**Background**

A rural electricity network needs a two-pole mounted transformer substation for villages at the end of a 10 kV overhead line. It must supply three 40 A underground feeders and meter the energy. The maker is a steel fabrication and transformer workshop. Its tooling money covers only a few small moulds, and it has no large press.

**Goals**

- 63 kVA, 10/0.4 kV, 50 Hz, with the ratio adjustable by ±5% in steps of 2.5% while dead.
- Losses at full load of at most 1,200 W.
- Feeders switched, isolated and read from the ground. The isolating point must not open while any feeder is on.
- High-voltage overcurrent protection renewed by a crew at the transformer, using only insulated operating rods.
- 200 substations a year, at a works cost of at most 8,000 euros each, poles included.

**Constraints**

- Poles: the network's 11 m prestressed concrete type, 1,070 kg, 50 kN m, set 2 m deep. They are 165 x 176 mm at the head and 280 x 176 mm at the foot, vary as cast, and may not be drilled.
- Line: three 35 mm² conductors 400 mm apart, on a slack span pulling at most 300 N each.
- Crane: 1,200 kg per lift.
- Working level: 200 kg of crew and tools, standing anywhere.
- Bare high-voltage metal: at least 4.5 m above ground and 120 mm from earthed metal, by the network's rules for 12 kV and 75 kV impulse.
- Permanent climbing access: nothing below 2.4 m when locked away.
- Plot: 7 x 7 m. Earth resistance at most 4 ohms in soil of 100 ohm m.
- Outdoors, -25 to +40 °C. Low-voltage enclosure IP43.

## Design

**What the brief comes down to**

Full load is 3.64 A at 10 kV and 91 A at 400 V, so current is modest. Height, clearance, undrilled poles and cost drive the layout.

**Hanging steel on poles that may not be drilled**

1. *Clamping.* Each level is pulled against the concrete by two studs per pole, M16 or, at the cabinet, M12, passing either side of it. Cast-in sockets would need special poles. Slots in the steel take up the span as set and the width as cast.
2. *Grip.* At 100 N m a stud pulls about 100 / (0.2 x 0.016) = 31 kN. At friction 0.3, one bearer holds 2 x 31 x 0.3 = 19 kN at each pole. The worst case is the whole crew at the deck's outer corner. That puts about 14 kN on the front bearer there, with the transformer's share and the steelwork. A third in hand is too little under people: a second clamped pair of bars at each pole, below the cross beams, must double the grip; the earth boss and the conduit's lug there must make way.
3. *Transformer between the poles.* It stands on two 101.6 mm S355 channel bearers. With 760 kg on them, each sees about 74 MPa at the skid bolt holes. The alternative, on the deck in front, would fill the crew's standing room and load the cantilevers. Poles 2,200 mm apart leave about 360 mm at each end of the 1.30 m tank.
4. *Deck.* Four cross beams straddle the poles under the bearers, so deck loads enter close to the clamps. With 200 kg at its outer end, one sees 1,962 x 908 / 12,340 mm³ = 144 MPa at its front bolt hole, in S355. About 665 mm stays free between fins and railing.

**Keeping 10 kV high and apart**

5. *Deck height.* The lowest live metal is the cap on a high-voltage bushing, 1,268 mm above the deck's underside. At 3,370 mm the deck puts that metal at 4.64 m.
6. *Line entry.* Conductors end in loops round porcelain pin insulators. A pull of 300 N acts 409 mm above the pin's root: 300 x 409 / 1,078 mm³ = 114 MPa in 22 mm S355.
7. *Surges.* Behind each insulator stands an arrester with four zinc oxide discs. Its live cap clears the earthed pin by 125 mm as drawn. One degree of lean in both would take 6 mm, so the brackets must hold the arresters 15 mm farther back. If it fails, a foil bursts and the arc blows out downward.
8. *Fuses.* Upright cartridges have the IEC 60282-1 size, 292 mm between 45 mm caps, so spares can be bought. Bronze clips carry the current and separate stainless springs press them. Each catch has a ring for an operating rod.

**Losses, oil and money**

9. *Aluminium windings.* 1,400 turns to 56 give the ratio of 25. Each low-voltage coil has 28 m of 68 mm² strip: 0.0142 ohm x 91² = 118 W. Each high-voltage coil has 1,073 m of 2.12 mm wire: 10.5 ohms x 3.64² = 139 W. Three phases make about 770 W. With stray and core losses I estimate 1,065 W. Copper of equal resistance would weigh about twice as much and cost far more per kilogram, so the cost aim decides. The larger coils still fit between the poles.
10. *Taps.* Steps of 35 turns are 2.5%. A knob turns a pinion in five places 45° apart, and a rack moves all three contacts 15.7 mm a step. Live parts hang in the oil, below its coldest level.
11. *Sealed tank.* An air cushion 170 mm deep at 20 °C takes the oil's swelling, and a valve opens at 0.35 bar. A conservator would add a vessel and a breather to maintain.
12. *Fins.* 32 fins and their walls give about 8 m², or 133 W/m². The round ends are welded from flat one-fin panels, so no large press is needed.

**Isolating from the ground**

13. *Knife switch with interlock.* A load-break switch would do the job but costs more. A plain copper knife switch is enough if it never breaks load current. A slide rests on the highest of the three breaker toggles, and its nose blocks the switch's cam until all three are off. Until the switch is fully shut again, the cam holds the slide down and the breakers off.
14. *Cabinet.* Its floor is 1,150 mm above ground, on the inner side of one pole. A clear hood covers switch and busbars.

**Climbing and earthing**

15. *Folding ladder.* A fixed ladder of this length would end 2.06 m above ground and miss the 2.4 m limit. The lower half therefore folds up and is padlocked, which leaves about 2.7 m clear.
16. *Earth.* A square loop of 5,940 mm with eight 1.5 m rods fits the plot. Serrated flange nuts bite through the paint and bond the steelwork.

**Making 200 a year**

- Sections: sawn, drilled and slotted, with no dedicated tools. S355 is used for bearers, cross beams and railing posts.
- Cabinet, tank plates and brackets: laser cut, bent and welded.
- Porcelain: turned, glazed and fired. Cement, gaskets and oversize holes absorb the scatter of firing, and only sealing ends and fits are ground.
- Copper bars: sawn and drilled. Switch contacts are silvered.
- Switch insulation: routed from laminate sheet, with a sawn crossbar of glass-fibre section.
- Contact carriers and shoes: moulded, 600 of each a year. Their deep pockets justify two small moulds, and are given draft for them.
- Bought: poles, breakers, meter, current transformers, low-voltage arresters, varistor discs, valves, lock, hinges, conduit and fasteners.

**Order of assembly**

1. Cement the insulators; build fuses and arresters on the bench.
2. Stack the core, slide on the coils, close and clamp the yoke.
3. Fit bushings and tap changer to the cover, hang the active part from it and connect the leads.
4. Dry it, lower it into the tank, bolt down, fill and seal.
5. Wire the mounting plate and fit it in the cabinet.
6. On site, set the poles, then clamp on bearers, line frame and ties. Lay the earth.
7. Add beams, deck, railings and ladder; crane in the transformer.
8. Fit fuse bases, arresters, insulators, cabinet and conduit; draw in the cables.
9. Close the hood, hang the door, insert the fuses, test.

**Check against the brief**

| Target | Verdict |
|---|---|
| 63 kVA, ±5% in 2.5% steps | Turns met; rating to be tested |
| Three 40 A feeders, metered | Breakers and meter drawn; 3 x 40 = 120 A exceeds the transformer's 91 A; will the feeders ever draw more than 91 A together? If so, the buyer needs a larger transformer |
| Losses 1,200 W | 1,065 W estimated; to be tested |
| Low-voltage work from the ground | To be tried; the shut switch's grip is 2.08 m up and the meter's display about 2.17 m, both high; the cabinet must hang 300 mm lower, for 1.78 and 1.87 m, its roof too steep to stand on |
| No isolation with a feeder on | Provided by the interlock; to be tried |
| Protection renewed by rod | To be tried; the catches have rings, but the fuse itself has none and needs a rod with tongs, 2.75 m above the deck |
| 200 a year at 8,000 euros | Not costed, nor the workshop's hours counted; both are due before release; served by aluminium windings, stock sections and the knife switch |
| Undrilled poles | Met |
| Line pull 300 N | Pin calculated, 114 MPa at its root; the upper crossarm to be proof-loaded; 900 N x 6.85 m = 6.2 kN m on two poles of 50 kN m, wind and deck load to be added |
| 1,200 kg per lift | Met; the pole is heaviest at 1,070 kg, the transformer about 760 kg |
| 200 kg anywhere | Cross beams calculated, 144 MPa from the crew; front bearer with the crew at mid-deck to be worked out; clamps short of margin; mid-edge of the deck to be proof-loaded |
| Live metal at 4.5 m | Met, 4.64 m |
| 120 mm to earth | 125 mm at the arresters as drawn, too little for lean until their brackets are changed; hand-formed droppers to be measured on site |
| Ladder 2.4 m clear | Met, about 2.7 m |
| 7 x 7 m plot | Met, 6.05 m over the earth rods |
| Earth 4 ohms | Missed alone, about 6.3 ohms; reached only with the feeders' own earths, and to be measured; deeper rods must reach it alone, their length to be worked out |
| IP43, -25 to +40 °C | To be tested |

Weak spots that remain:

- The railing stands only 785 mm above the deck and the ladder end is open, so crews must clip on. It must rise to 1,100 mm on recalculated posts, with a self-closing gate at that end, and the low-voltage conduit must be led over its clamp at the pole.
- Even unfolded, the lowest rung is 2.08 m up, so a crew must bring a ladder that stands on its own to reach the padlock, 3.0 m up, and then hooks onto that rung.
- Live bushings are within reach of the deck. Nobody climbs before the line is dead and earthed. The ladder's padlock needs a key that only the earthed line switch frees; can the buyer's switch do so?
- The fin ends are the tank's most stressed place, at an estimated 190 MPa against a yield of 235 MPa at valve pressure. A pressure test must confirm it. Sheet of 1.9 mm must replace the 1.52 mm: 190 x (1.52 / 1.9)² = 122 MPa, for 24 kg more.
- Fuses and arresters built in-house need type tests.

**Not yet in the model that follows**

- Release waits for: clamp bars, arrester brackets, railing and gate, conduit, hook-on ladder, padlock key, fin sheet, earth rods, cabinet height and roof; also for the costing and the count of workshop hours.

design.py (build123d, millimetres) builds the pieces and their assembly, and ends with product, the parts list, where each made piece names the folder of its shop programs. Its other words: bodies: what moves as one, the first standing still; joins: how the copies of a body hold; joints: a tree, each at 0 in the pose drawn; stops: copies that meet at the end of a range; couples: gears, screws, belts and cables; followers: pushed along until they touch; springs: their two ends; order: each copy with the way it comes from, and how far; show: about six seconds of the product at work; stands: false if it is held, hung or bolted down; mounted: what a wall, door or bench holds; carries: the load of its use; yearly: how many are made in a year; spec: the ratings, loads, sizes and flows of such a product; tools: tool points with their payload; harnesses: wires and cables with their ends, holds and runs, cut to length; fills: oil, gas, sand, potting or vacuum in a vessel, not drawn. Part 1 of 7:

FILE: design.py
"""Two-pole transformer substation, 63 kVA, 10/0.4 kV. The poles stand along y on the floor of their pits, z = 0; the platform projects to +x."""

from math import acos, atan, atan2, cos, degrees, hypot, pi, radians, sin, sqrt, tan

from build123d import *


# ---------------------------------------------------------------- sizes

IN = 25.4
GA22, GA20, GA18, GA16, GA14, GA12, GA11 = 0.76, 0.91, 1.21, 1.52, 1.9, 2.66, 3.04
PL5, PL6, PL8, PL10 = 4.76, 6.35, 7.94, 9.53
FLAT_T = 4  # earth strips, leads and risers
LIGHT_WALL = 3  # angles of the top rails and the ladder

# Fasteners, class 8.8, by thread: across flats, head height, nut height, washer bore, washer outside, washer thickness, clearance hole
METRIC = {
    5: (8, 3.5, 4.7, 5.3, 10, 1, 5.5),
    6: (10, 4, 5.2, 6.4, 12, 1.6, 6.6),
    8: (13, 5.3, 6.8, 8.4, 16, 1.6, 9),
    10: (16, 6.4, 8.4, 10.5, 20, 2, 11),
    12: (18, 7.5, 10.8, 13, 24, 2.5, 13.5),
    16: (24, 10, 14.8, 17, 30, 3, 17),
}
HEAD_H = {d: row[1] for d, row in METRIC.items()}
NUT_H = {d: row[2] for d, row in METRIC.items()}
WASHER_T = {d: row[5] for d, row in METRIC.items()}
CLEAR = {d: row[6] for d, row in METRIC.items()}
CONICAL = {6: (14, 1.5), 8: (18, 2), 10: (23, 2.5), 12: (29, 3)}  # DIN 6796, pressed flat: outside, thickness
PLAIN, SPRUNG = "Washer", "Lock washer"
FLANGED = {6: (14.2, 1.1), 10: (21.8, 1.5), 12: (26, 1.8), 16: (34.5, 2.4)}  # serrated flange bolts EN 1665 and nuts EN 1661, as high as their thread is wide: flange, its thickness
FLANGED_NUTS, SERRATED = (10, 12, 16), {"washer": None, "kind": "Flange bolt"}
COARSE = {6: 1, 10: 1.5, 12: 1.75, 16: 2}
CLINCH, CLINCH_SHANK_L = {4: (7.9, 2, 5.4), 6: (11, 4, 8.7)}, 0.9  # self-clinching nuts: body, its height, shank and hole
WAVE_T = 0.5  # a wave washer pressed flat
LUG_T, LUG_NECK = 1, {8: 3, 10: 5, 12: 7}  # palm of a cable lug, and how much longer it is for a large stud

# Poles; heights along a pole count from the ground
GROUND = 2000  # ground level: so much of each pole is buried
POLE_SPAN, POLE_L = 2200, 9000
POLE_YS = (-POLE_SPAN / 2, POLE_SPAN / 2)
POLE_HEAD, POLE_FOOT, POLE_THICK, POLE_CHAMFER = 165, 280, 176, 12
POLE_DRAFT = 0.03  # the side faces open toward +x, out of the mould
POLE_TAPER = (POLE_FOOT - POLE_HEAD) / 2 / (GROUND + POLE_L)
POLE_HOLE_D, POLE_HOLE_Z = 22, 8845
LIFT_LOOP, LIFT_LOOP_HOOK = (3 / 8 * IN, 70, 200), 150  # rod, width, leg
LIFT_LOOP_X, LIFT_LOOP_ZS = -50, (150, 6020)
HEAD_LOOP, HEAD_LOOP_Z = (IN / 4, 50, 170), 8890
OUTLET_D, OUTLET_L, OUTLET_AT = IN / 2, 380, (32, -50, 8760)


def face(z):
    """Half the pole's width along x at height z."""
    return POLE_HEAD / 2 + (GROUND + POLE_L - z) * POLE_TAPER


def flank(x):
    """Half the pole's thickness along y at x."""
    return POLE_THICK / 2 + x * POLE_DRAFT


# Ties, crossarms and their clamps
ARM_LEG, ARM_L, ARM_GAUGE = 2 * IN, 2600, 28
TIE_TOP, UPPER_TOP, LOWER_TOP = GROUND + 8710, GROUND + 6440, GROUND + 5815
STUD_GAP, STUD_L = 210, 320  # M16: 100 N m at the bearers, 45 N m elsewhere
STUD_SLOT, BOLT_SLOT = 30, 20  # play in the slots that take up the poles' span as set, and their width as cast
STUD_YS = [y + s * STUD_GAP / 2 for y in POLE_YS for s in (-1, 1)]
BAR_W, BACKING_L, BACKING_T, CLAMP_PLATE_W = 2 * IN, 270, 5 / 8 * IN, 1.5 * IN

# HV frame
PHASE_PITCH = 400
PHASES = (-PHASE_PITCH, 0, PHASE_PITCH)
UPPER_X = face(UPPER_TOP - ARM_LEG)
UPRIGHT_W, UPRIGHT_H, UPRIGHT_L = 2.5 * IN, 1.75 * IN, UPPER_TOP - PL5 - LOWER_TOP
UPRIGHT_X = UPPER_X + PL5 + UPRIGHT_H
BRACKET_LEG, BRACKET_L = 1.5 * IN, 192
PIN_D, PIN_X, PIN_TOP = 7 / 8 * IN, 50, GROUND + 6800
PIN_L = PIN_TOP - UPPER_TOP + BRACKET_LEG  # welded down both sides to the upright leg of its bracket
INSULATOR_Z, INSULATOR_H, NECK_Z, NECK_R = GROUND + 6685, 200, 168, 30
PIN_THREAD, PIN_THREAD_L, PIN_RELIEF_D, PIN_RELIEF_L = 20, 30, 17.7, 3  # M20 x 1.5: the insulator screws down onto the pin's shoulder
THIMBLE_D, THIMBLE_L, THIMBLE_THREAD_L, CEMENT_T = 1.25 * IN, 50, 36, 3  # cemented into the insulator in the works
THIMBLE_Z = PIN_TOP - PIN_THREAD_L
LINE_D, LINE_DIP, LINE_GAP = 5 / 16 * IN, 11, 20
LINE_WAY = Vector(cos(radians(LINE_DIP)), 0, -sin(radians(LINE_DIP)))
LOOP_R, LOOP_LEG, LOOP_Z = NECK_R + LINE_D / 2, 80, INSULATOR_Z + NECK_Z - 4
TIE_D, TIE_PITCH, TIE_TURNS = 2.5, 3.5, 4
TIE_NECK_R, TIE_LEG_R = NECK_R + TIE_D / 2, (LINE_D + TIE_D) / 2
CLAMP_AT, CLAMP_L, CLAMP_D, CLAMP_GRIP = 460, 110, 84, 60

# Fuses: IEC 60282-1 cartridge, 292 between caps of 45 x 33
FUSE_Z, FUSE_BODY, FUSE_D, CAP_D, CAP_L = GROUND + 6125, 292, 53, 45, 33
FUSE_L, CLIP_SPAN = FUSE_BODY + 2 * CAP_L, FUSE_BODY + CAP_L
CAP_WALL, CAP_R, FUSE_BORE, FUSE_CORE_D, ELEMENT_D, ELEMENT_TURNS = GA18, 3, 28, 16, 0.4, 11
FUSE_NECK_D, CAP_HOLE, SAND_HOLE_D, SAND_HOLE_R, LID_D, LID_T = 42.2, 17, 4, 12, 36, GA22  # ground necks; the caps are open until their lids go on
INDICATOR_D, INDICATOR_L, INDICATOR_PLAY, INDICATOR_SPRING_L, INDICATOR_SPRING_WIRE = 6, 16, 0.3, 10, 0.5
INDICATOR_COLLAR_D, INDICATOR_COLLAR_L = 5 / 16 * IN, 3  # the lid stops this collar, with the pin 12 out
STRIKER_D, STRIKER_BORE, STRIKER_ROOF, STRIKER_FLANGE_D, STRIKER_FLANGE_T = 11, 8.4, 4, 15, 1  # a cup shuts pin and spring off from sand and arc
STRIKER_ROOM, WIRE_SEAL_D, WIRE_SEAL_L = INDICATOR_L + INDICATOR_SPRING_L - LID_T, 4, 2.5
HOLD_WIRE_D, HOLD_WIRE_HOLE, HOLD_WIRE_SEAT = 0.2, 0.5, 3  # 12 ohms: it melts in the sand just after the element, and lets the indicator out
LID_SPAN = FUSE_L - 2 * LID_T
CORE_L, CORE_BORE = LID_SPAN - STRIKER_FLANGE_T - HOLD_WIRE_D, 11.5
SAND_LITRES = 0.18  # round the core and in its bore
POST_L, POST_R, POST_RIB_R, POST_CAP_D, POST_CAP_H = 160, 43, 54, 56, 26
SHANK_D, SHANK_L, SHANK_GROOVE_D, SHANK_GROOVE = 28, 30, 24, (12, 18)  # cemented ends of insert and cap
INSERT_THREAD_L, POST_CAP_THREAD_L = 20, 22
POST_CORE_R = 30  # the grooves between the ribs go so deep, for 290 of creepage
FUNNEL_R, FUNNEL_L, FILL_R, FILL_D = 21, 5, 18, 5  # the cement is poured through one hole in the cap until it stands in the other
TERMINAL_W, TERMINAL_REACH = 1.25 * IN, 52
CLIP_W, CLIP_STAND, CLIP_WRAP, CLIP_CUP, CLIP_LIP, STOP_PLAY = 28, 58, 18, 45, 10, 0.75
CLIP_SPRING_W, CLIP_SPRING_T = 22, GA16
TERMINAL_X = UPRIGHT_X + POST_L + POST_CAP_H + CLIP_SPRING_T + PL5
FUSE_X = TERMINAL_X + CLIP_STAND

# Catches of the fuses; the eye's place counts from the axis of the cap
CATCH_W, CATCH_R, CATCH_CURL, EYE_BAR, EYE_WINDOW, HOOK_GRIP, HOOK_LEAD, HOOK_TAB = 12, 3.1, 270, 5.6, 5, 3.5, 30, 14
ROD_EYE_D, ROD_EYE_BORE = 24, 14  # a ring on each tab takes the finger of an operating rod, from the deck
SPRING_KNEE, SPRING_FLARE = Vector(CAP_D / 2 + GA22 + CLIP_SPRING_T / 2, 3), 25
CATCH_EYE = SPRING_KNEE + Vector(tan(radians(SPRING_FLARE)), 1) * (CAP_D / 2 - CATCH_R - SPRING_KNEE.Y)
CATCH_SWING = 180 + SPRING_FLARE + degrees(acos((CATCH_R + GA22) / hypot(EYE_WINDOW, CLIP_SPRING_T / 2)) - atan2(CLIP_SPRING_T / 2, EYE_WINDOW))

# Arresters
ARRESTER_X, ARRESTER_Z, ARRESTER_L, WAIST_D, ARRESTER_SHED_R = -135, GROUND + 6295, 300, 63, 48
ARRESTER_SHED_ZS = (75, *range(150, 260, 26))  # five stand between the strap and the live cap, behind the crossarm
ARRESTER_CAP_D, ARRESTER_CAP_T, ARRESTER_CUP, ARRESTER_BOSS, ARRESTER_BOSS_R, ARRESTER_THREAD_L = 98, 8, 18, 14, 9, 15
ARRESTER_BORE, DISC_D, DISC_H, DISCS, ARRESTER_SPRING_D, ARRESTER_SPRING_L, ARRESTER_WIRE = 37.5, 32, 30, 4, 28, 40, 3.5
SHUNT_W, SHUNT_T, SPACER_FOOT_D, SPACER_FOOT_L = 12, 0.46, 19, 12  # a copper strip takes the surge past the spring
SPACER_FLATS, CENTRING_W = 1.125 * IN, 27.5  # it passes the smallest bore as fired; the soft corners of a square washer centre it in the largest
VENTS, VENT_D, VENT_R, DIAPHRAGM_T, ARRESTER_SEAL_DS = 6, 8, 14.5, 0.1, (50, 38)  # an arc bursts the foil and blows out downward
SEAL_T, SEAL_SET = 4, 3.4  # rubber rings, free and squeezed
SEAL_SEAT_R, SEAL_SEAT_H = 25.3, 2  # a recess in each cap centres its seal
ARRESTER_SPACER_L = ARRESTER_L + 2 * SEAL_SET - DISCS * DISC_H - ARRESTER_SPRING_L - 2 * SHUNT_T  # it is earthed, and ends above the strap
KEY_ZS, KEY_DEPTH = (8, 13), 1.5  # grooves in cap and porcelain key the cement against spring and seals; from the cap's floor
STRAP_W, STRAP_T, STRAP_HOLE, STRAP_DROP = IN, GA22, 57, 23
PAD_T, PAD_SET = 3, 2.4  # rubber under a strap, free and squeezed
HALF_T, HALF_GAP = GA14, 14  # two halves grip an arrester; the gap between their outer ears takes up the scatter of its waist

# Ways of the open wires: x, and height over the ground
LINE_SAGS = [(3400, 6410, 4790), (3750, 6385, 4660), (4000, 6275, 4530)]  # lowest point, and where the span is cut off
JUMPER = [(150, 6890), (300, 6915), (420, 6850), (450, 6720), (400, 6580), (350, 6430)]
ARRESTER_LEAD = [(-60, 6845), (-170, 6800), (-240, 6700), (-215, 6630)]
DROPPERS = [
    [(345, 5780), (315, 5655), (200, 5605), (-70, 5575), (-310, 5490), (-500, 5320), (-560, 5060), (-460, 4830), (-290, 4735), (-200, 4715)],
    [(350, 5780), (310, 5670), (80, 5615), (-120, 5540), (-300, 5400), (-410, 5200), (-445, 4980), (-410, 4825), (-310, 4735), (-200, 4715)],
    [(355, 5780), (345, 5665), (220, 5580), (50, 5515), (-130, 5350), (-215, 5120), (-255, 4850), (-240, 4750), (-195, 4715)],
]
BOND_ROD_D, BOND_LAP = IN / 4, 40  # from the pole's earth outlet to the tie, lapped and welded at both ends
HEAD_BOND = [(70, -1215, 9020, 25), (60, -1225, 8800, 300), (35, -1225, 8620, 200), (-20, -1230, 8505, 50), (-115, -1240, 8520, 50), (-75, -1245, 8675, 50)]  # x, y, height, bend
LV_CORES = [  # x, y, height: from the LV bushings to the pipe
    [(165, -195, 4635), (185, -80, 4685), (195, 80, 4695), (240, 250, 4650), (290, 400, 4578)],
    [(165, -35, 4630), (190, 80, 4660), (240, 240, 4640), (295, 395, 4572)],
    [(165, 130, 4628), (205, 220, 4640), (260, 310, 4610), (300, 400, 4570)],
    [(190, 255, 4622), (260, 310, 4590), (303, 405, 4562)],
]

# Platform
DECK_Z, DECK_T, DECK_X0, DECK_X1 = GROUND + 3370, PL5, 160, 1045
DECK_TOP = DECK_Z + DECK_T
BEARER_W, BEARER_H, BEARER_L, BEARER_GAUGE = 4 * IN, 1.75 * IN, 2560, 25
BEARER_X, BEARER_TOP = face(DECK_Z), DECK_Z + BEARER_W
BEARER_BOLT_X = BEARER_X + BEARER_GAUGE
BEAM_W, BEAM_H, BEAM_X0, BEAM_OFF, BEAM_GAUGE = 3.25 * IN, 1.5 * IN, -195, 110, 22
BEAMS = [(y + s * BEAM_OFF, s) for y in POLE_YS for s in (-1, 1)]  # back of the web, way of the flanges
BEAM_BOLT_YS = [y + s * BEAM_GAUGE for y, s in BEAMS]
DECK_HALF = POLE_SPAN / 2 + BEAM_OFF + BEAM_H
DECK_BOLT_X, RAIL_BOLT_X = 200, 1027
JOIST_YS = (-500, 0, 500)
JOIST_BOLT_YS = [y + ARM_GAUGE for y in JOIST_YS]
STRINGER_X, STRINGER_L = DECK_X1 - ARM_LEG, POLE_SPAN - 2 * (BEAM_OFF + BEAM_H + 2)  # under the outer edge of the deck
RAIL_TOP, RAIL_LEG, RAIL_GAUGE, BALUSTER_LEG = GROUND + 4160, 1.5 * IN, 20, 1.25 * IN
RAIL_X = DECK_X1 - RAIL_LEG
RAIL_FOOT_W, RAIL_FOOT_T, RAIL_FOOT_L, RAIL_FOOT_X = 1.25 * IN, 5 / 8 * IN, 110, 915  # they take a push on the railing into the cross beams
BALUSTER_L = RAIL_TOP - DECK_TOP - PL6 - LIGHT_WALL
BALUSTER_YS = [297 * k for k in range(-4, 5)]
STRINGER_BOLT_YS = [y + ARM_GAUGE for y in BALUSTER_YS[2:-2:2]]
END_RAIL_Y, END_BALUSTER_XS, END_BOLT_XS = 1140, (405, 680, 955), (270, 545, 820)
RAIL_CLAMP_Z = RAIL_TOP - RAIL_LEG / 2
RAIL_CLAMP_X = face(RAIL_CLAMP_Z - BAR_W / 2) + FLAT_T  # it bears on the earth strip and a packing
CORNER_BOLTS = [(RAIL_BOLT_X, END_RAIL_Y - 30), (RAIL_X - 16, END_RAIL_Y + RAIL_GAUGE)]

# Ladder: its lower half folds up against the upper
LADDER_X, LADDER_W, LADDER_LEAN = 650, 440, 11
STILE_LEG, STILE_GAUGE, STILE_END, UPPER_STILE_L, LOWER_STILE_L = 1.5 * IN, 21, 25, 550, 700
RUNG_D, RUNG_FIRST, RUNG_PITCH = 0.75 * IN, 295, 312
KNUCKLE_OFF, KNUCKLE_R, KNUCKLE_L, KNUCKLE_PLAY = 16, 14, 70, 0.5
LOWER_W = LADDER_W - 2 * (PL5 + KNUCKLE_PLAY)
LADDER_FOLD = 180 + 2 * degrees(atan(KNUCKLE_OFF / UPPER_STILE_L))
LUG_L, LUG_HOLE = 80, 60
PADLOCK_BODY, SHACKLE_D, SHACKLE_W, SHACKLE_LEG, SHACKLE_SEAT = (40, 16, 32), 6, 26, 34, 10  # locks the folded ladder; meanwhile it hangs under a cross beam
LUG_Z = DECK_Z - BEAM_W - BAR_W / 2
DOWN_LADDER = Vector(0, -sin(radians(LADDER_LEAN)), -cos(radians(LADDER_LEAN)))
OFF_LADDER = Vector(0, -cos(radians(LADDER_LEAN)), sin(radians(LADDER_LEAN)))


def on_ladder(x, down, off):
    """A point x from the ladder's middle, so far down from its top and so far before its front."""
    return Vector(LADDER_X + x, BEAMS[0][0] - LUG_HOLE, LUG_Z) + DOWN_LADDER * (down - STILE_END) + OFF_LADDER * (off + STILE_GAUGE)


STRUT_FOOT = on_ladder(0, UPPER_STILE_L - STILE_END, -STILE_GAUGE)
STRUT_RUN = Vector(LADDER_X, BEAMS[1][0] + LUG_HOLE, LUG_Z) - STRUT_FOOT

# Earthing: strips on the poles' +x faces, bolted to the flanges at each level
STRIP_Y, STRIP_GAUGE, STRIP_STAND = POLE_SPAN / 2 + 62, 36, 15  # a strip's head stands off the pole, past the clamp plate
STRIP_YS = (-STRIP_Y, STRIP_Y)
STRIP_RUNS = {"Pole strip": (BEARER_TOP, LOWER_TOP), "Frame strip": (LOWER_TOP, UPPER_TOP), "Head strip": (UPPER_TOP, TIE_TOP)}
STRIP_BOLT_XS = {BEARER_TOP: BEARER_BOLT_X} | {top: face(top - ARM_LEG) + STRIP_GAUGE for top in (LOWER_TOP, UPPER_TOP, TIE_TOP)}
BAND_Z, PIPE_BAND_Z, BAND_W = GROUND + 1790, GROUND + 3810, 20
EARTH_SIDE, EARTH_Z, EARTH_FOOT_X, EARTH_LAP = 5940, GROUND - 500, 600, 120  # a square loop with eight rods: 6.3 ohms in soil of 100 ohm m, under 4 with the feeders' own earths
EARTH_ROD_D, EARTH_ROD_L, EARTH_ROD_BEND, EARTH_ROD_POINT, EARTH_ROD_SKEW = 11 / 16 * IN, EARTH_Z, 55, 7, 25
EARTH_ROD_ALONG = [1850 * k for k in (-1.5, -0.5, 0.5, 1.5)]  # along the front and the back of the loop
DECK_BOND_X, DECK_BOND_DROP = 260, 120  # a lead between two bosses earths the deck to the near strip

# Transformer tank; heights count from the top of its floor
SKID_W, SKID_H, SKID_L, SKID_SPAN = 2 * IN, 1.75 * IN, 440, 550
TANK_Z = BEARER_TOP + SKID_W + PL5
FIN_PITCH, FIN_DEPTH, FIN_GAP, FIN_RIM, FIN_T, SIDE_FINS, END_FINS = 80, 135, 6, 15, GA16, 8, 8
TANK_Y = SIDE_FINS * FIN_PITCH / 2  # centres of the round ends
FACET = 180 / END_FINS
TANK_R = FIN_PITCH / 2 / sin(radians(FACET / 2))
FACET_R = TANK_R * cos(radians(FACET / 2))
TUB_H, WALL_H, COLLAR_H = 115, 730, 50
BAND_T, WALL_LAP = PL6, 40  # tub and collar reach so far inside the fin walls, past the ends of the fins; both edges of each lap are welded
RIB_YS, RIB_H, RIB_KNEE, RIB_TOE, RIB_SNIPE = (-240, -80, 80, 240), 24, (120, 40), 15, 10  # ribs across the floor hold the flat sides against the pressure
FLOOR_R, RIM_IN_R, RIM_R, COVER_R, COVER_BOLT_R = 218, 192, 260, 265, 240
GASKET_T, GASKET_SET, GASKET_RS, GASKET_STOP_RS = 6, 5, (252, 222), (257, 205)  # the cover is bolted down onto a wire on each side of its gasket
RIM_Z = TUB_H + WALL_H + COLLAR_H
COVER_Z = RIM_Z + PL8 + GASKET_SET
COVER_TOP = COVER_Z + PL6
BOSS_D, BOSS_H, SOCKET_D, SOCKET_H, SOCKET_THREAD = IN, 20, 1.375 * IN, 22, 20
RELIEF_AT, GAUGE_AT, POCKET_AT, POCKET_D, DRAIN_Y, DRAIN_Z = (70, 465), (-70, 465), (60, -470), IN, 120, 35
POCKET_HEAD, POCKET_L, POCKET_BORE_L, POCKET_THREAD_L, SEALING_RING_T = 18, 230, 235, 22, 1.5
OIL_LITRES, OIL_DROP = 225, 170  # at 20 C the oil stands so far under the cover; the air cushion takes its swelling, and the tank is sealed warm
TANK_EARTH_Z, LIFTING_EYE_Y = 55, 405
COVER_BOND_R, COVER_BOND_ANGLE, COVER_BOND_DROP = 180, 180 - 1.5 * FACET, 30  # a lead between two bosses earths the cover to the collar
NAMEPLATE_W, NAMEPLATE_H, NAMEPLATE_Z = 150, 90, 785

# Bushings: 12 kV/250 A in holes of 74 with four M10 on 123; 1 kV/250 A in holes of 28; stems M12
HV_BUSHINGS = [(-120, 230 * k) for k in (-1, 0, 1)]
LV_BUSHINGS = [(125, 165 * k) for k in (-1.5, -0.5, 0.5, 1.5)]
HV_HOLE, HV_STUD_CIRCLE, LV_HOLE, STEM_D, STEM_BORE = 74, 123, 28, IN / 2, 15
HV_TAIL_D, LV_SPIGOT_D, LV_CUP_D = HV_HOLE - 4, LV_HOLE - 2, LV_HOLE + 1.5  # room for glaze and for the scatter of firing
CLAW_ANGLES, CLAW_W, CLAW_T, CLAW_REACH, CLAW_SEAT = (45, 135, 225, 315), 24, 8, 19, 3
HV_FLANGE_R, HV_FLANGE_TOP, HV_TOP = 52, 22, 196
HV_TAIL = -220  # the porcelain reaches under the coldest oil level
CLAW_TOP, CLAW_HEEL = HV_FLANGE_TOP + CLAW_T, (9, 15)
CLAW_SECTION = [(CLAW_HEEL[0], 0), (CLAW_HEEL[1], 0), (CLAW_HEEL[1], CLAW_TOP, 3), (-CLAW_REACH, CLAW_TOP, 3), (-CLAW_REACH, HV_FLANGE_TOP), (CLAW_HEEL[0], HV_FLANGE_TOP, 2)]
LV_FOOT_R, LV_TOP, LV_TAIL = 30, 108, -40
STEM_CAP_H, STEM_COLLAR, STEM_END, STEM_TAIL, STEM_THREADS = 54, 12, 36, 20, (35, 42)  # lengths of the thread in the tank and outside
COLLAR_W, KEYWAY_W, KEYWAY_L = IN, 26.6, 7  # the square collar lies in a slot of the porcelain's tail, and keeps the stem from turning
STEM_CAP_D, STEM_SEAL_D, SEAL_POCKET_D, FIBRE_T = 34, 24, 27.5, 1  # the nut's force goes through fibre washers, past the stem's seal
NEUTRAL_DROP = 150  # the neutral's strap turns down so far at the pole, and gives as that sways

# Core and coils: 1.62 T, 4 % impedance
HV_AMPS, LV_AMPS, TURN_VOLTS = 3.6, 91, 4.124
LV_TURNS, LV_STRIP, HV_TURNS, HV_WIRE = 56, (8.5, 4), 1470, 2.12  # 1400 turns on the middle tap
TAP_TURNS, TURN_PITCH, LAYER_TURNS, LAYER_T = 35, 2.25, 99, 2.55
TAP_GAP, TAIL_BEND, TAIL_LAP, STAR_TAIL_Y = 9, 6, 28, 50  # the outer layer leaves a gap at each tap of the layer under it
LIMB_PITCH, YOKE_PITCH, CORE_SHEET = 300, 465, 0.3
LIMBS = (-LIMB_PITCH, 0, LIMB_PITCH)
PACKETS = [(125, 40), (105, 79), (80, 104), (45, 123)]  # sheet width, build
COIL_H, WRAP_R, LV_R0, LV_R1, BARRIER_R, HV_R0, HV_R1 = 265, 66.2, 70, 89, 99.1, 103, 141
END_COLLAR_H, TAP_PAD_W, GUARD_W, GUARD_T = 20, 100, 156, 3
HV_H = COIL_H - 2 * END_COLLAR_H
STICKS, STICK_W, STICK_T = 8, 8, 10
RING_T, BLOCK_H, BLOCK_X, BLOCK_Y, LINER_T, PHASE_BARRIER_T = 12, 30, 88, 55, 2, 3
PRESS_Z = COIL_H / 2 + RING_T + BLOCK_H  # clamp faces, from the coils' middle
YOKE_CLAMP_L, YOKE_CLAMP_X = 940, PACKETS[-1][1] / 2 + LINER_T
YOKE_STUD_Y, TIE_ROD_X, TIE_ROD_Y, TIE_ROD_OVER = 385, 88, 450, 59
FOOT_L, FOOT_W, FOOT_H, FOOT_Y, FOOT_SINK, FOOT_SINK_D, FOOT_GROOVE = 300, 50, 40, 200, 24, 28, 84
FOOT_PIN_D, FOOT_PIN_L, FOOT_PIN_X, FOOT_PIN_HOLE = 5 / 8 * IN, 45, 125, 18  # pins on the tank's floor locate the feet
FOOT_PAD_D, FOOT_PAD_T, FOOT_Z = 45, 10, 8.8  # rubber pads carry them, free and squeezed
COIL_Z = FOOT_Z + FOOT_H + BEARER_W + PRESS_Z
CLAMP_TOP, YOKE_SEAT = COIL_Z + PRESS_Z + BEARER_W, COIL_Z - FOOT_Z - (YOKE_PITCH + PACKETS[0][0]) / 2
HANGER_W, HANGER_Z = 1.25 * IN, CLAMP_TOP + 30  # jack nuts set the hangers to the measured depth of the tank, within 6 either way
LEAD_W, LEAD_Y, STAR_BAR_L = 0.75 * IN, 17, 2 * LIMB_PITCH + 40
CLEAT_X, CLEAT_W, CLEAT_L, KEEPER_T = -157, 30, 800, 6
TAP_LEAD_D, PAPER_LEAD_D, TAP_LEAD_BEND, LEAD_LAP = 3, 8, 10, 18  # wire in a crepe paper tube; its bare end is lapped and welded
LEADS_X, LEADS_Z = CLEAT_X + PAPER_LEAD_D / 2, CLAMP_TOP + 30  # where the HV leads rise, and how high
LINE_LEAD_Y = 85
LINE_LEAD_YS = [y + s * LINE_LEAD_Y for y, s in zip(LIMBS, (-1, -1, 1))]
STAR_WIRE_D, HV_END_Z = 4, HV_H / 2 - 4  # the outer layer ends so far over and under the coil's middle
STAR_WIRE_L, STAR_LAP_Y = 2 * LIMB_PITCH + LEAD_LAP, STAR_TAIL_Y + TAIL_BEND
CORE_EARTH_W, CORE_EARTH_L = IN, 65
PHASE_LEAD, STAR_LEAD = (126, 290), (153, 230)  # where each rises, and how far over the coil
LV_TAIL_XS, LV_TAIL_L, LEAD_RISE = (74.2, 85), 21, 3  # outer faces of the start, in the inner layer, and the finish, in the outer; the leads lap on these, clear of the turns
LV_CLEAT_XS, LV_CLEAT_L, LV_CLEAT_BOLT_Y, LEAD_PLAY = (70, 170), 710, 100, 0.8

# Tap changer: five places, 45 degrees apart; sizes count from the middle of the contact bar
MODULE, PINION_TEETH, TAP_TURN, TAP_PLACES = 2, 20, 45, 5
PINION_R = MODULE * PINION_TEETH / 2
TAP_STEP = PINION_R * radians(TAP_TURN)
TAP_RANGE = TAP_TURN * (TAP_PLACES - 1) / 2
TAP_X, TAP_DROP = -25, 252  # all that is live stays under the coldest oil level
TAP_PINS = [y + (k - TAP_PLACES / 2) * TAP_STEP for y in LIMBS for k in range(TAP_PLACES + 1)]
TAP_BAR_T, TAP_BAR_H, TAP_BAR_L, TAP_BOLT_Y = 12, 30, 832, 400
TAP_PIN_D, TAP_PIN_SEAT, TAP_PIN_HEAD, TAP_PIN_TAIL, TAP_PIN_TIP = 6, 6.5, 5 / 16 * IN, -24, 22
BARREL_D, BARREL_L = 5.5, 10  # the pin's tail is crimped onto its lead
CONTACT_D, CONTACT_BORE, CONTACT_W, CONTACT_X, SHOE_H, SHOE_FLOOR, SHOE_WRAP = 22, 16, 10, 15, 14, 1.8, 4
CONTACT_Z = sqrt(((CONTACT_D + TAP_PIN_D) / 2) ** 2 - (TAP_STEP / 2) ** 2)
CARRIER_L, CARRIER_WALL, CARRIER_PLAY, CARRIER_EARS, CARRIER_EAR_T, CARRIER_BOLT_Y, DRAFT = 44, 3, 0.2, 60, 4, 23, 0.6
RACK_Z, RACK_T, RACK_BACK_X, RACK_PITCH_X, RACK_GAPS, RACK_BACKLASH = 52, 8, 2, 30, 15, 0.2
GUIDE_D, GUIDE_L, GUIDE_PLAY = 0.75 * IN, TAP_DROP - RACK_Z + 2, 0.4  # a pin behind the rack keeps it in mesh
RACK_BOLTS = [(CONTACT_X, y + s * CARRIER_BOLT_Y) for y in LIMBS for s in (-1, 1)]
CONTACT_SPRING_D, CONTACT_WIRE, CONTACT_SPRING_Z = 6.5, 0.9, CONTACT_Z + CONTACT_D / 2 + SHOE_FLOOR
SHAFT_X, SHAFT_Y = TAP_X + RACK_PITCH_X + PINION_R, -LIMB_PITCH / 2  # the earthed shaft and guide stand midway between two phases
SHAFT_D, SPIGOT_D, PINION_Z, PINION_H, CROSS_PIN_Z = 16, 12, 52.5, 24, 16
GLAND_SPIGOT_D, GLAND_H, DIAL_D, DIAL_T, TICK = 32, 40, 88, 10, 0.5
KNOB_D, KNOB_H, KNOB_BORE_L, KNOB_Z, LOCK_R, LOCK_SCREW_L, STOP_R, STOP_DEPTH = 76, 28, 24, GLAND_H + 0.5, 30, 16, 20, 5
TAP_ANGLES = [k * TAP_TURN - TAP_RANGE for k in range(TAP_PLACES)]
SHAFT_FOOT, SHAFT_TOP, SHAFT_BODY_D = PINION_Z - TAP_DROP, KNOB_Z + KNOB_BORE_L - 1, 7 / 8 * IN
O_RING_ZS, O_RING_BORE, O_RING_GROOVE = (12, 26), 12, 3.2

# LV cabinet; heights count from its bottom
CAB_W, CAB_D, CAB_H, CAB_Z = 720, 285, 1250, GROUND + 1150
CAB_BAR_L, CAB_BAR_W, CAB_BAR_H, CAB_BAR_R, CAB_STUD_X, CAB_STUD_ZS = 330, 60, 42, 9, 140, (80, 1195)
CAB_REACH = POLE_THICK / 2 + CAB_BAR_H
CAB_BACK = POLE_YS[1] - CAB_REACH
CAB_FRONT = CAB_BACK - CAB_D
ROOF_OVER, ROOF_LIP, DRIP_Z, DRIP_OUT = 45, 22, 1190, 24
ROOF_LUG_SPAN, ROOF_LUG_Y, ROOF_LUG_H = 600, 45, 32
DOOR_W, DOOR_H, DOOR_D, DOOR_Z = 640, 1045, 15.5, 637.5
OPENING_W, OPENING_H, OPENING_R = 590, 995, 8
HINGE_X, HINGE_OFF, HINGE_SPAN, HINGE_D, HINGE_L = 336, 9, 760, 14, 40
HINGE_PIN_L = 28  # the shut door meets its collar before it is off the pins
DOOR_SWING = 180 + degrees(acos((DOOR_D - HINGE_OFF) / hypot(CAB_W / 2 - HINGE_X, HINGE_OFF)) - atan2(CAB_W / 2 - HINGE_X, HINGE_OFF))
LOCK_X, LOCK_THREAD, LOCK_FLATS, LOCK_SQUARE = -260, 22, 20, 8  # quarter-turn lock in its cut-out of 22.5, 20.2 across the flats
CAM_L, CAM_W, CAM_T, CAM_THREAD_L, RAMP_H, RAMP_ANGLE, DOOR_COLLAR_H, DOOR_SEAL_T = 43, 26, PL5, 13, 3, 15, 3 / 8 * IN, 6
SPINDLE_END = 0.2 - DOOR_D - GA14 - CAM_T
DOOR_TUBE, DOOR_TUBE_WALL, DOOR_FRAME_W, DOOR_FRAME_H = 1.25 * IN, 1.5, 464, 950  # a frame keeps the door flat on its seal
SIGN_SIDE, SIGN_Z = 205, 178
CAB_EARTH_AT, CAB_BOND_AT, STRIP_BOSS_Z = (320, 65), (215, 1215), 1430
BRIDGE_W, BRIDGE_T, BRIDGE_SPAN, BRIDGE_FOOT, BRIDGE_H = 5 / 8 * IN, 2, 40, 25, 34.5  # cables are tied to these
ANCHOR_REACH, ANCHOR_STEP, ANCHOR_EYE, ANCHOR_H = 30, 24, 36, 50
P_CLIP_DS, P_CLIP_W, P_CLIP_WALL, P_CLIP_TAB, P_CLIP_EYE = (28, 42), 15, 2.5, 1.6, 11  # rubber-lined clips DIN 3016
PIPE_D, PIPE_BORE, PIPE_BEND, PIPE_X, PIPE_JOINT_Z = WAIST_D, 53, 120, 10, GROUND + 3950
PIPE_Y = BEAMS[3][0] + LUG_HOLE + STRAP_HOLE
SADDLE_FOOT, SADDLE_DROP = (-55, -14), 22  # its foot lies under the band, and its arm so far below
INLET_X, INLET_Z, OUTLET_X, OUTLET_Y = 175, 1120, 228, -50  # glands M63 in holes of 63.4
GLAND_THREAD, GLAND_THREAD_L, GLAND_HOLE, GLAND_SEAT, OUTLET_PIPE_L = 63, 14, 63.4, 10, 1600
FEEDER_CABLE_D, VOLTAGE_CABLE_D, CT_CABLE_D = 20.3, 9.6, 8.3  # 4 x 16, 4 x 2.5 and 2 x 2.5 mm2
PIPE_DROP = PIPE_JOINT_Z - CAB_Z - INLET_Z
SWAN_NECK = [  # heights from the coupler
    (290, 505, 630), (272, 610, 655, PIPE_BEND), (234, 800, 935, PIPE_BEND), (186, 910, 600, 200),
    (152, 1100, 500, 200), (148, 1215, 395, PIPE_BEND), (PIPE_X, PIPE_Y, 190, 200), (PIPE_X, PIPE_Y, 0),
]
DOWN_PIPE = [(PIPE_X, PIPE_Y, 0), (PIPE_X, PIPE_Y, -900, 500), (60, PIPE_Y, 110 - PIPE_DROP, PIPE_BEND), (INLET_X, PIPE_Y - 45, -PIPE_DROP, PIPE_BEND), (INLET_X, CAB_BACK + GLAND_SEAT, -PIPE_DROP)]

# Mounting plate: u across, v up from its lower edge, w out of its face
PANEL_W, PANEL_H, PANEL_Z = 570, 840, 150
METER_WING_U, METER_WING_H, PANEL_LIP = -40, 955, 34  # left, it rises behind the meter; right, its edge folds forward behind the main cable's cores
PANEL_Y = CAB_BACK - GA14 - BOSS_H - GA12
PANEL_BOLTS = [(u, v) for u, top in ((-265, METER_WING_H), (265, PANEL_H)) for v in (20, top - 20)]
RISER_US, BUSBAR_VS = (85, 160, 235), (490, 440, 390)
BUSBAR_W, BUSBAR_L, BUSBAR_SUPPORT_U, SUPPORT_H = 0.75 * IN, 550, 264, 60
BAR_FACE, NEUTRAL_FACE = SUPPORT_H + PL6, SUPPORT_H + PL8
BREAKER_US, BREAKER_V, BREAKER_POLE, BREAKER_H, BREAKER_MOUTH_W = (-195, -90, 15), 225, 25, 130, 28
BREAKER_SCREWS, BREAKER_SEAT, TOGGLE_W, TOGGLE_THROW = [(-12.5, -36), (12.5, 36)], 24, 55, 30
TOGGLE_L, PADDLE_W, PADDLE_L = 62, 24, 24  # the breaker's extended handle stands 30 proud of the interlock's bar
FEEDER_US = [u + k * BREAKER_POLE for u in BREAKER_US for k in (-1, 0, 1)]
METER_TAP_U, SURGE_TAP_U = 122, 198
METER_AT, METER_W, METER_H, METER_SCREWS = (-170, 815), 170, 220, [(0, 118), (-93, -80), (93, -80)]
CURRENTS_U, VOLTAGES_U, METER_POLE = -175, -218, 8  # the meter's terminals
TEST_BLOCK_AT, TEST_BLOCK, TEST_BLOCK_SCREWS, TEST_MOUTH_W = (-118, 570), (46, 60, 42), [(-14, -38), (-14, 38)], 11
CT_EARTH_AT = (TEST_BLOCK_AT[0] + 10, 670)
CT_V, CT_H, CT_SCREWS, EAR_T = 575, 80, [(-20, 24), (20, -24)], 4
DIN_AT, DIN_L, DIN_SLOT_PITCH, DIN_H, DEVICE_W, DEVICE_H = (160, 225), 175, 25, 7.5, 18, 90
PLATE_TIES = [((VOLTAGES_U, 545), (0, -1)), ((-60, 465), (1, 0)), ((62.5, 330), (0, -1)), ((-35, TEST_BLOCK_AT[1]), (1, 0))]  # the voltage cable's three and the current cables' one, with the way there
PLATE_TIE_SPAN = 16  # each tie goes through two holes
NEUTRAL_V, EARTH_BAR_V, TERMINAL_BAR_U, TERMINAL_BAR_L = 95, 45, 60, 300
TERMINAL_BAR_FIX, TERMINAL_BAR_TAPS = (-138, 138), [-100 + 40 * k for k in range(6)]

# Knife switch, three poles: an isolator, which an interlock frees only while all three breakers are off
SPACER_H, BASE_T, BASE_US, BASE_VS = 25, 12, (15, 260), (635, 805)
BASE_SCREWS = [(u, v) for u in (BASE_US[0] + 12, BASE_US[1] - 12) for v in (705, 745)]
SWITCH_POST_LEG, SWITCH_FIX_U, SWITCH_STUD_U, PIVOT_RISE = 2 * IN, 18, 39, 36
TONGUE_US = [u - SWITCH_STUD_U for u in RISER_US]
PIVOT_V, BLADE_SPAN, BLADE_W, BLADE_T, BLADE_BOLTS = 675, 100, IN, GA11, (38, 62)
POST_W = SPACER_H + BASE_T
PIVOT_W, RISER_W = POST_W + PIVOT_RISE, POST_W + PL5
BASE_SLEEVE_D, BASE_SLEEVE_HOLE = IN / 2, 13  # the bolts of the current joints clamp through steel sleeves in the base
TAPPED_PLATE_W = 5 / 8 * IN  # behind the base: the post's fixing bolt keeps it there, and the terminal's bolt goes into it from the front
LINK_T, CROSSBAR, CROSSBAR_R, CROSSBAR_AT = 4, 16, 2, (50, 34)  # the links are thinner than the posts, so that springs press the blades onto these
LEAF_W, LEAF_T, LEAF_BOW, LEAF_BACK, LEAF_SPAN, LEAF_L = 20, GA20, 2, 38, 66, 78
POST_BEVEL, POST_BEVEL_ANGLE, PIVOT_HOLE = 1.5, 30, 8.2
LEVER_U, LEVER_T, LEVER_W, LEVER_R, SWITCH_THROW = 136, 10, 24, 205, 60
GRIP_D, GRIP_L, GRIP_THREAD_L, GRIP_STUD_L = IN, 45, 23, 50  # two grips make a cross handle for the whole hand; they unscrew to let the hood off
LEVER_ANGLE = 90 - SWITCH_THROW / 2
POLE_BARRIER_US, POLE_BARRIER_T, POLE_BARRIER_W, BARRIER_GROOVE = [u - 17 for u in TONGUE_US[1:]], 6, 140, (IN / 4, 3)  # width and depth of its groove
SWITCH_CAM_U, SWITCH_CAM_R, SLIDE_PLAY = -3, 60, 0.5
BRACKET_U = SWITCH_CAM_U - WASHER_T[8] - GA11  # the bracket carries the cam, and stops the crossbar both ways
BRACKET_SCREWS = [(BRACKET_U - 18, PIVOT_V + v) for v in (-25, 45)]
CROSSBAR_US = (BRACKET_U - 3, TONGUE_US[-1] + 14)
SLIDE_W, SLIDE_T, SLIDE_BAR, SLIDE_V, SLIDE_NOSE_V, SLIDE_TRAVEL = 76, 8, 26, 236.9, PIVOT_V - 50, (-1, 12)  # it lies on the highest toggle by its own weight
SLIDE_GUIDES, SLIDE_PIN_D = [((BREAKER_US[1] + BREAKER_US[2]) / 2, 298), (SWITCH_CAM_U + LEVER_T / 2, 592)], 10
SLIDE_STUD_L, SLIDE_RELIEF_D, PILLAR_THREAD_L = 14, 6.2, 16

# Shield: a hood over switch and busbars, with no gap of 12 or more
SHIELD_W, SHIELD_T, SLOT_R, PILLAR_D, WALL_T, WALL_GAP = 185, 6, 3, 0.75 * IN, 4, 9
SHIELD_U, SHIELD_VS, SHIELD_STEP = 288, (296, 836), (-60, 520)  # the step leaves meter and test block outside
MAIN_CORES_W = RISER_W + 6
PILLARS = [(-265, 352), (265, 352), (-245, 465), (272, 618), (272, 785), (0, 815)]

# ---------------------------------------------------------------- features

X, Y, Z = Vector(1, 0, 0), Vector(0, 1, 0), Vector(0, 0, 1)
STANDING = (Align.CENTER, Align.CENTER, Align.MIN)
CUT = Mode.SUBTRACT


def polar(r, angle):
    return Vector(r * cos(radians(angle)), r * sin(radians(angle)))


def course(corners, radii, closed=False):
    """A line through the corners, rounded at each by its radius."""
    stops = []
    for k, (p, r) in enumerate(zip(corners, radii)):
        if not r:
            stops.append([p])
            continue
        back, on = (corners[k - 1] - p).normalized(), (corners[(k + 1) % len(corners)] - p).normalized()
        half = radians(back.get_angle(on)) / 2
        stops.append([p + back * (r / tan(half)), p + (back + on).normalized() * (r / sin(half) - r), p + on * (r / tan(half))])
    edges = []
    for k, stop in enumerate(stops):
        if len(stop) == 3:
            edges.append(Edge.make_three_point_arc(*stop))
        ahead = stops[(k + 1) % len(stops)][0]
        if (closed or k < len(stops) - 1) and (ahead - stop[-1]).length > 1e-6:
            edges.append(Edge.make_line(stop[-1], ahead))
    return Wire(edges)


def route(points):
    """A centre line through (x, y, z); a fourth number is the radius of the bend there."""
    return course([Vector(*p[:3]) for p in points], [sum(p[3:]) for p in points])


def outline(points):
    """A sketch through (u, v); a third number rounds that corner."""
    with BuildSketch(mode=Mode.PRIVATE) as sketch:
        add(Face(course([Vector(*p[:2]) for p in points], [sum(p[2:]) for p in points], closed=True)))
    return sketch.sketch


def bent(points, t):
    """The edge view of a strip t thick whose middle runs through (u, v); a third number is the inner radius of a bend."""
    at = [Vector(*p[:2]) for p in points]
    ways = [(b - a).normalized() for a, b in zip(at, at[1:])]
    sides = {1: [], -1: []}
    for k, p in enumerate(points):
        before, after = ways[max(k - 1, 0)], ways[min(k, len(ways) - 1)]
        left = Z.cross(before + after) * (t / 2 / (1 + before.dot(after)))
        for side, edge in sides.items():
            corner = at[k] + left * side
            edge.append((corner.X, corner.Y, *[r + t * (before.cross(after).Z * side < 0) for r in p[2:]]))
    return outline(sides[-1] + sides[1][::-1])


def angle(leg, wall):
    """Angle section, its heel on the origin."""
    return outline([(0, 0), (leg, 0), (leg, wall), (wall, wall), (wall, leg), (0, leg)])


def channel(w, h, wall=PL5):
    """Channel section, its back on the x axis."""
    a, b = w / 2, w / 2 - wall
    return outline([(-a, 0), (a, 0), (a, h), (b, h), (b, wall), (-b, wall), (-b, h), (-a, h)])


def half_section(points):
    """The (r, z) section of a round piece."""
    return Plane.XZ * outline(points)


def shed(core, rim, z, rise):
    """Corners of one porcelain shed whose underside lies at z."""
    return [(core, z + 2, 3), (rim, z, 2.5), (rim, z + 7, 3), (core, z + rise, 4)]


def block(xs, ys, zs, mode=Mode.ADD):
    with Locations((sum(xs) / 2, sum(ys) / 2, sum(zs) / 2)):
        Box(*(abs(b - a) for a, b in (xs, ys, zs)), mode=mode)


def disc(d, z0, z1, mode=Mode.ADD):
    with Locations((0, 0, z0)):
        Cylinder(d / 2, z1 - z0, align=STANDING, mode=mode)


def drill(d, mouths, way, depth):
    with Locations(*[Plane(Vector(*p), z_dir=way).location for p in mouths]):
        Cylinder(d / 2, depth, align=STANDING, mode=CUT)


def slot(d, play, mouths, way, depth):
    """Slots that lie along z."""
    with BuildSketch(*[Plane(Vector(*p), x_dir=Z, z_dir=way) for p in mouths], mode=Mode.PRIVATE) as sketch:
        SlotCenterToCenter(play, d)
    extrude(sketch.sketch, depth, dir=way, mode=CUT)


def about(size):
    return -size / 2, size / 2


def bundle(count, d):
    """The diameter of so many cables tied together."""
    return 1.2 * d * sqrt(count)


def swept(path, d, bore=0):
    """Rod or pipe along a centre line."""
    with BuildPart() as p:
        with BuildSketch(Plane(path @ 0, z_dir=path % 0)):
            Circle(d / 2)
            if bore:
                Circle(bore / 2, mode=CUT)
        sweep(path=path)
    return p.part


def sleeve(d, bore, length):
    """Rod, tube or ring standing on z = 0."""
    with BuildPart() as p:
        with BuildSketch():
            Circle(d / 2)
            if bore:
                Circle(bore / 2, mode=CUT)
        extrude(amount=length)
    return p.part


def bush(d, bore, length, edge):
    """A turned ring standing on z = 0, its outer edges chamfered."""
    with BuildPart() as p:
        disc(d, 0, length)
        chamfer(p.edges().filter_by(GeomType.CIRCLE), edge)
        Hole(bore / 2)
    return p.part


def rims(part):
    """The round edges at both ends of a shaft."""
    groups = part.edges().filter_by(GeomType.CIRCLE).group_by(Axis.Z)
    return groups[0] + groups[-1]


def flat_bar(w, t, xs, *holes):
    """Flat bar along x, lying on z = 0; holes: (diameter, places along it)."""
    with BuildPart() as p:
        block(xs, about(w), (0, t))
        for d, places in holes:
            drill(d, [(x, 0) for x in places], Z, t)
    return p.part


def hexagon(flats, z0, z1):
    with BuildSketch(Plane.XY.offset(z0), mode=Mode.PRIVATE) as sketch:
        RegularPolygon(flats / 2, 6, major_radius=False)
    extrude(sketch.sketch, z1 - z0)


# ---------------------------------------------------------------- standard parts


def make_bolt(d, length):
    with BuildPart() as p:
        hexagon(METRIC[d][0], 0, HEAD_H[d])
        disc(d, -length, 0)
    return p.part


def make_flange_bolt(d, length):
    with BuildPart() as p:
        hexagon(METRIC[d][0], 0, d)
        disc(FLANGED[d][0], 0, FLANGED[d][1])
        disc(d, -length, 0)
    return p.part


def make_nut(d):
    with BuildPart() as p:
        hexagon(METRIC[d][0], 0, NUT_H[d])
        Hole(d / 2)
    return p.part


def make_lock_nut(d):
    with BuildPart() as p:
        hexagon(METRIC[d][0], 0, NUT_H[d])
        disc(METRIC[d][0] - 1, NUT_H[d], NUT_H[d] + 0.3 * d)
        Hole(d / 2)
    return p.part


def make_flange_nut(d):
    with BuildPart() as p:
        hexagon(METRIC[d][0], 0, d)
        disc(FLANGED[d][0], 0, FLANGED[d][1])
        Hole(d / 2)
    return p.part


def make_clinch_nut(d):
    body, height, shank = CLINCH[d]
    with BuildPart() as p:
        disc(body, 0, height)
        disc(shank, -CLINCH_SHANK_L, 0)
        Hole(d / 2)
    return p.part


def make_washer(d):
    return sleeve(METRIC[d][4], METRIC[d][3], WASHER_T[d])


def make_lock_washer(d):
    return sleeve(CONICAL[d][0], METRIC[d][3], CONICAL[d][1])


def make_wave_washer(d):
    return sleeve(METRIC[d][4], METRIC[d][3], WAVE_T)


def make_stud(d, length):
    with BuildPart() as p:
        disc(d, -length, 0)
    return p.part


def make_screw(d, length):
    head = 0.775 * d
    with BuildPart() as p:
        revolve(half_section([(0, -length), (d / 2, -length), (d / 2, 0), (d, 0), (d, head, 0.4 * d), (0, head)]), Axis.Z)
        block(about(d), about(d / 5), (head / 2, head), CUT)
        block(about(d / 5), about(d), (head / 2, head), CUT)
    return p.part

def make_spring_pin(d, length):
    return sleeve(d, 0.6 * d, length)


def make_sealing_ring():
    return sleeve(26, SOCKET_THREAD + 0.2, SEALING_RING_T)


def make_o_ring():
    with BuildPart() as p:
        Torus(7.25, 1.25)
    return p.part


# ---------------------------------------------------------------- poles and earthing


def pole_section(z):
    a, c = face(GROUND + z), POLE_CHAMFER
    half = [(a, flank(a) - c), (a - c, flank(a - c)), (c - a, flank(c - a)), (-a, flank(-a) - c)]
    return Plane.XY.offset(z) * outline(half + [(x, -y) for x, y in reversed(half)])


def hairpin(d, width, leg, hook=0):
    """Centre line and diameter of a loop; the ends of its legs may be hooked outward."""
    r = width / 2
    half = [(r, 0, leg + r, r), *([(r, 0, 0, 2 * d), (r + hook, 0, 0)] if hook else [(r, 0, 0)])]
    return route([(-x, *rest) for x, *rest in reversed(half)] + half), d


LIFT_LOOP_PLACES = [Plane((LIFT_LOOP_X, 0, z), x_dir=Z, z_dir=X).location for z in LIFT_LOOP_ZS]
HEAD_LOOP_PLACE = Pos(HEAD_LOOP[1] / 2 + 10, 0, HEAD_LOOP_Z)


def make_pole():
    # One length of prestressed concrete, with loops and earth outlet cast in
    lifting_loop, head_loop = make_lifting_loop(), make_head_loop()
    with BuildPart() as p:
        loft([pole_section(-GROUND), pole_section(POLE_L)], ruled=True)
        drill(POLE_HOLE_D, [(-POLE_HEAD, 0, POLE_HOLE_Z)], X, 2 * POLE_HEAD)
        drill(OUTLET_D, [OUTLET_AT], Z, OUTLET_L)
        with Locations(*LIFT_LOOP_PLACES):
            add(lifting_loop, mode=CUT)
        with Locations(HEAD_LOOP_PLACE):
            add(head_loop, mode=CUT)
    return p.part


def make_lifting_loop():
    return swept(*hairpin(*LIFT_LOOP, LIFT_LOOP_HOOK))


def make_head_loop():
    return swept(*hairpin(*HEAD_LOOP))


def make_earth_outlet():
    return sleeve(OUTLET_D, 0, OUTLET_L)


def head_bond_line():
    x, y, z = OUTLET_AT[0], POLE_YS[0] + OUTLET_AT[1] - (OUTLET_D + BOND_ROD_D) / 2, POLE_L + 30
    tie, (_, last_y, last_z, _) = face(TIE_TOP - ARM_LEG) - BOND_ROD_D / 2, HEAD_BOND[-1]
    return route([(x, y, z + BOND_LAP + 15), (x, y, z, 15), *HEAD_BOND, (tie, last_y, last_z, 15), (tie, last_y - BOND_LAP - 15, last_z)])


def make_head_bond():
    return swept(head_bond_line(), BOND_ROD_D)


def earth_strip(name):
    (low, high), half = STRIP_RUNS[name], FLAT_T / 2
    foot, head, neck = (STRIP_BOLT_XS[low], 0, low), (STRIP_BOLT_XS[high], 0, high - PL5 - FLAT_T), face(high - ARM_LEG) + STRIP_STAND + half
    line = [
        (foot[0] + 15, low + half), (face(low) + half, low + half, FLAT_T), (face(high - 110) + half, high - 110, 12),
        (neck, high - 65, 12), (neck, head[2] + half, FLAT_T), (head[0] + 15, head[2] + half),
    ]
    with BuildPart() as p:
        extrude(Plane.XZ * bent(line, FLAT_T), BAR_W / 2, both=True)
        drill(CLEAR[10], [foot, head], Z, FLAT_T)
    return p.part


def make_head_strip():
    return earth_strip("Head strip")


def make_frame_strip():
    return earth_strip("Frame strip")


def make_pole_strip():
    return earth_strip("Pole strip")


def make_down_strip():
    half = FLAT_T / 2
    head, foot = DECK_Z - half, EARTH_Z + FLAT_T + half
    line = [(BEARER_BOLT_X + 15, head), (face(head) + half, head, FLAT_T), (face(foot) + half, foot, 12), (EARTH_FOOT_X, foot)]
    with BuildPart() as p:
        extrude(Plane.XZ * bent(line, FLAT_T), BAR_W / 2, both=True)
        drill(CLEAR[10], [(BEARER_BOLT_X, 0, DECK_Z)], -Z, FLAT_T)
    return p.part


def make_rail_packing():
    return flat_bar(BAR_W, FLAT_T, about(BAR_W))


def make_earth_loop_side():
    return flat_bar(BAR_W, FLAT_T, about(EARTH_SIDE + BAR_W))


def make_earth_spur():
    return flat_bar(BAR_W, FLAT_T, (EARTH_FOOT_X - EARTH_LAP, (EARTH_SIDE + BAR_W) / 2))


def earth_rod_line():
    """Up from its point; its bent head lies aslant on the loop, and is welded along both sides."""
    x, top = -EARTH_LAP / 2 - EARTH_ROD_BEND, EARTH_ROD_D / 2
    return route([(x, 0, -EARTH_ROD_L), (x, 0, top, EARTH_ROD_BEND), (EARTH_LAP / 2 + EARTH_ROD_POINT, 0, top)])


def make_earth_rod():
    # Bare steel, thick enough for its life in the soil; a clamp-on vibrator drives it
    rod = swept(earth_rod_line(), EARTH_ROD_D)
    with BuildPart() as p:
        add(rod)
        chamfer(p.faces().filter_by(GeomType.PLANE).edges(), EARTH_ROD_POINT)
    return p.part
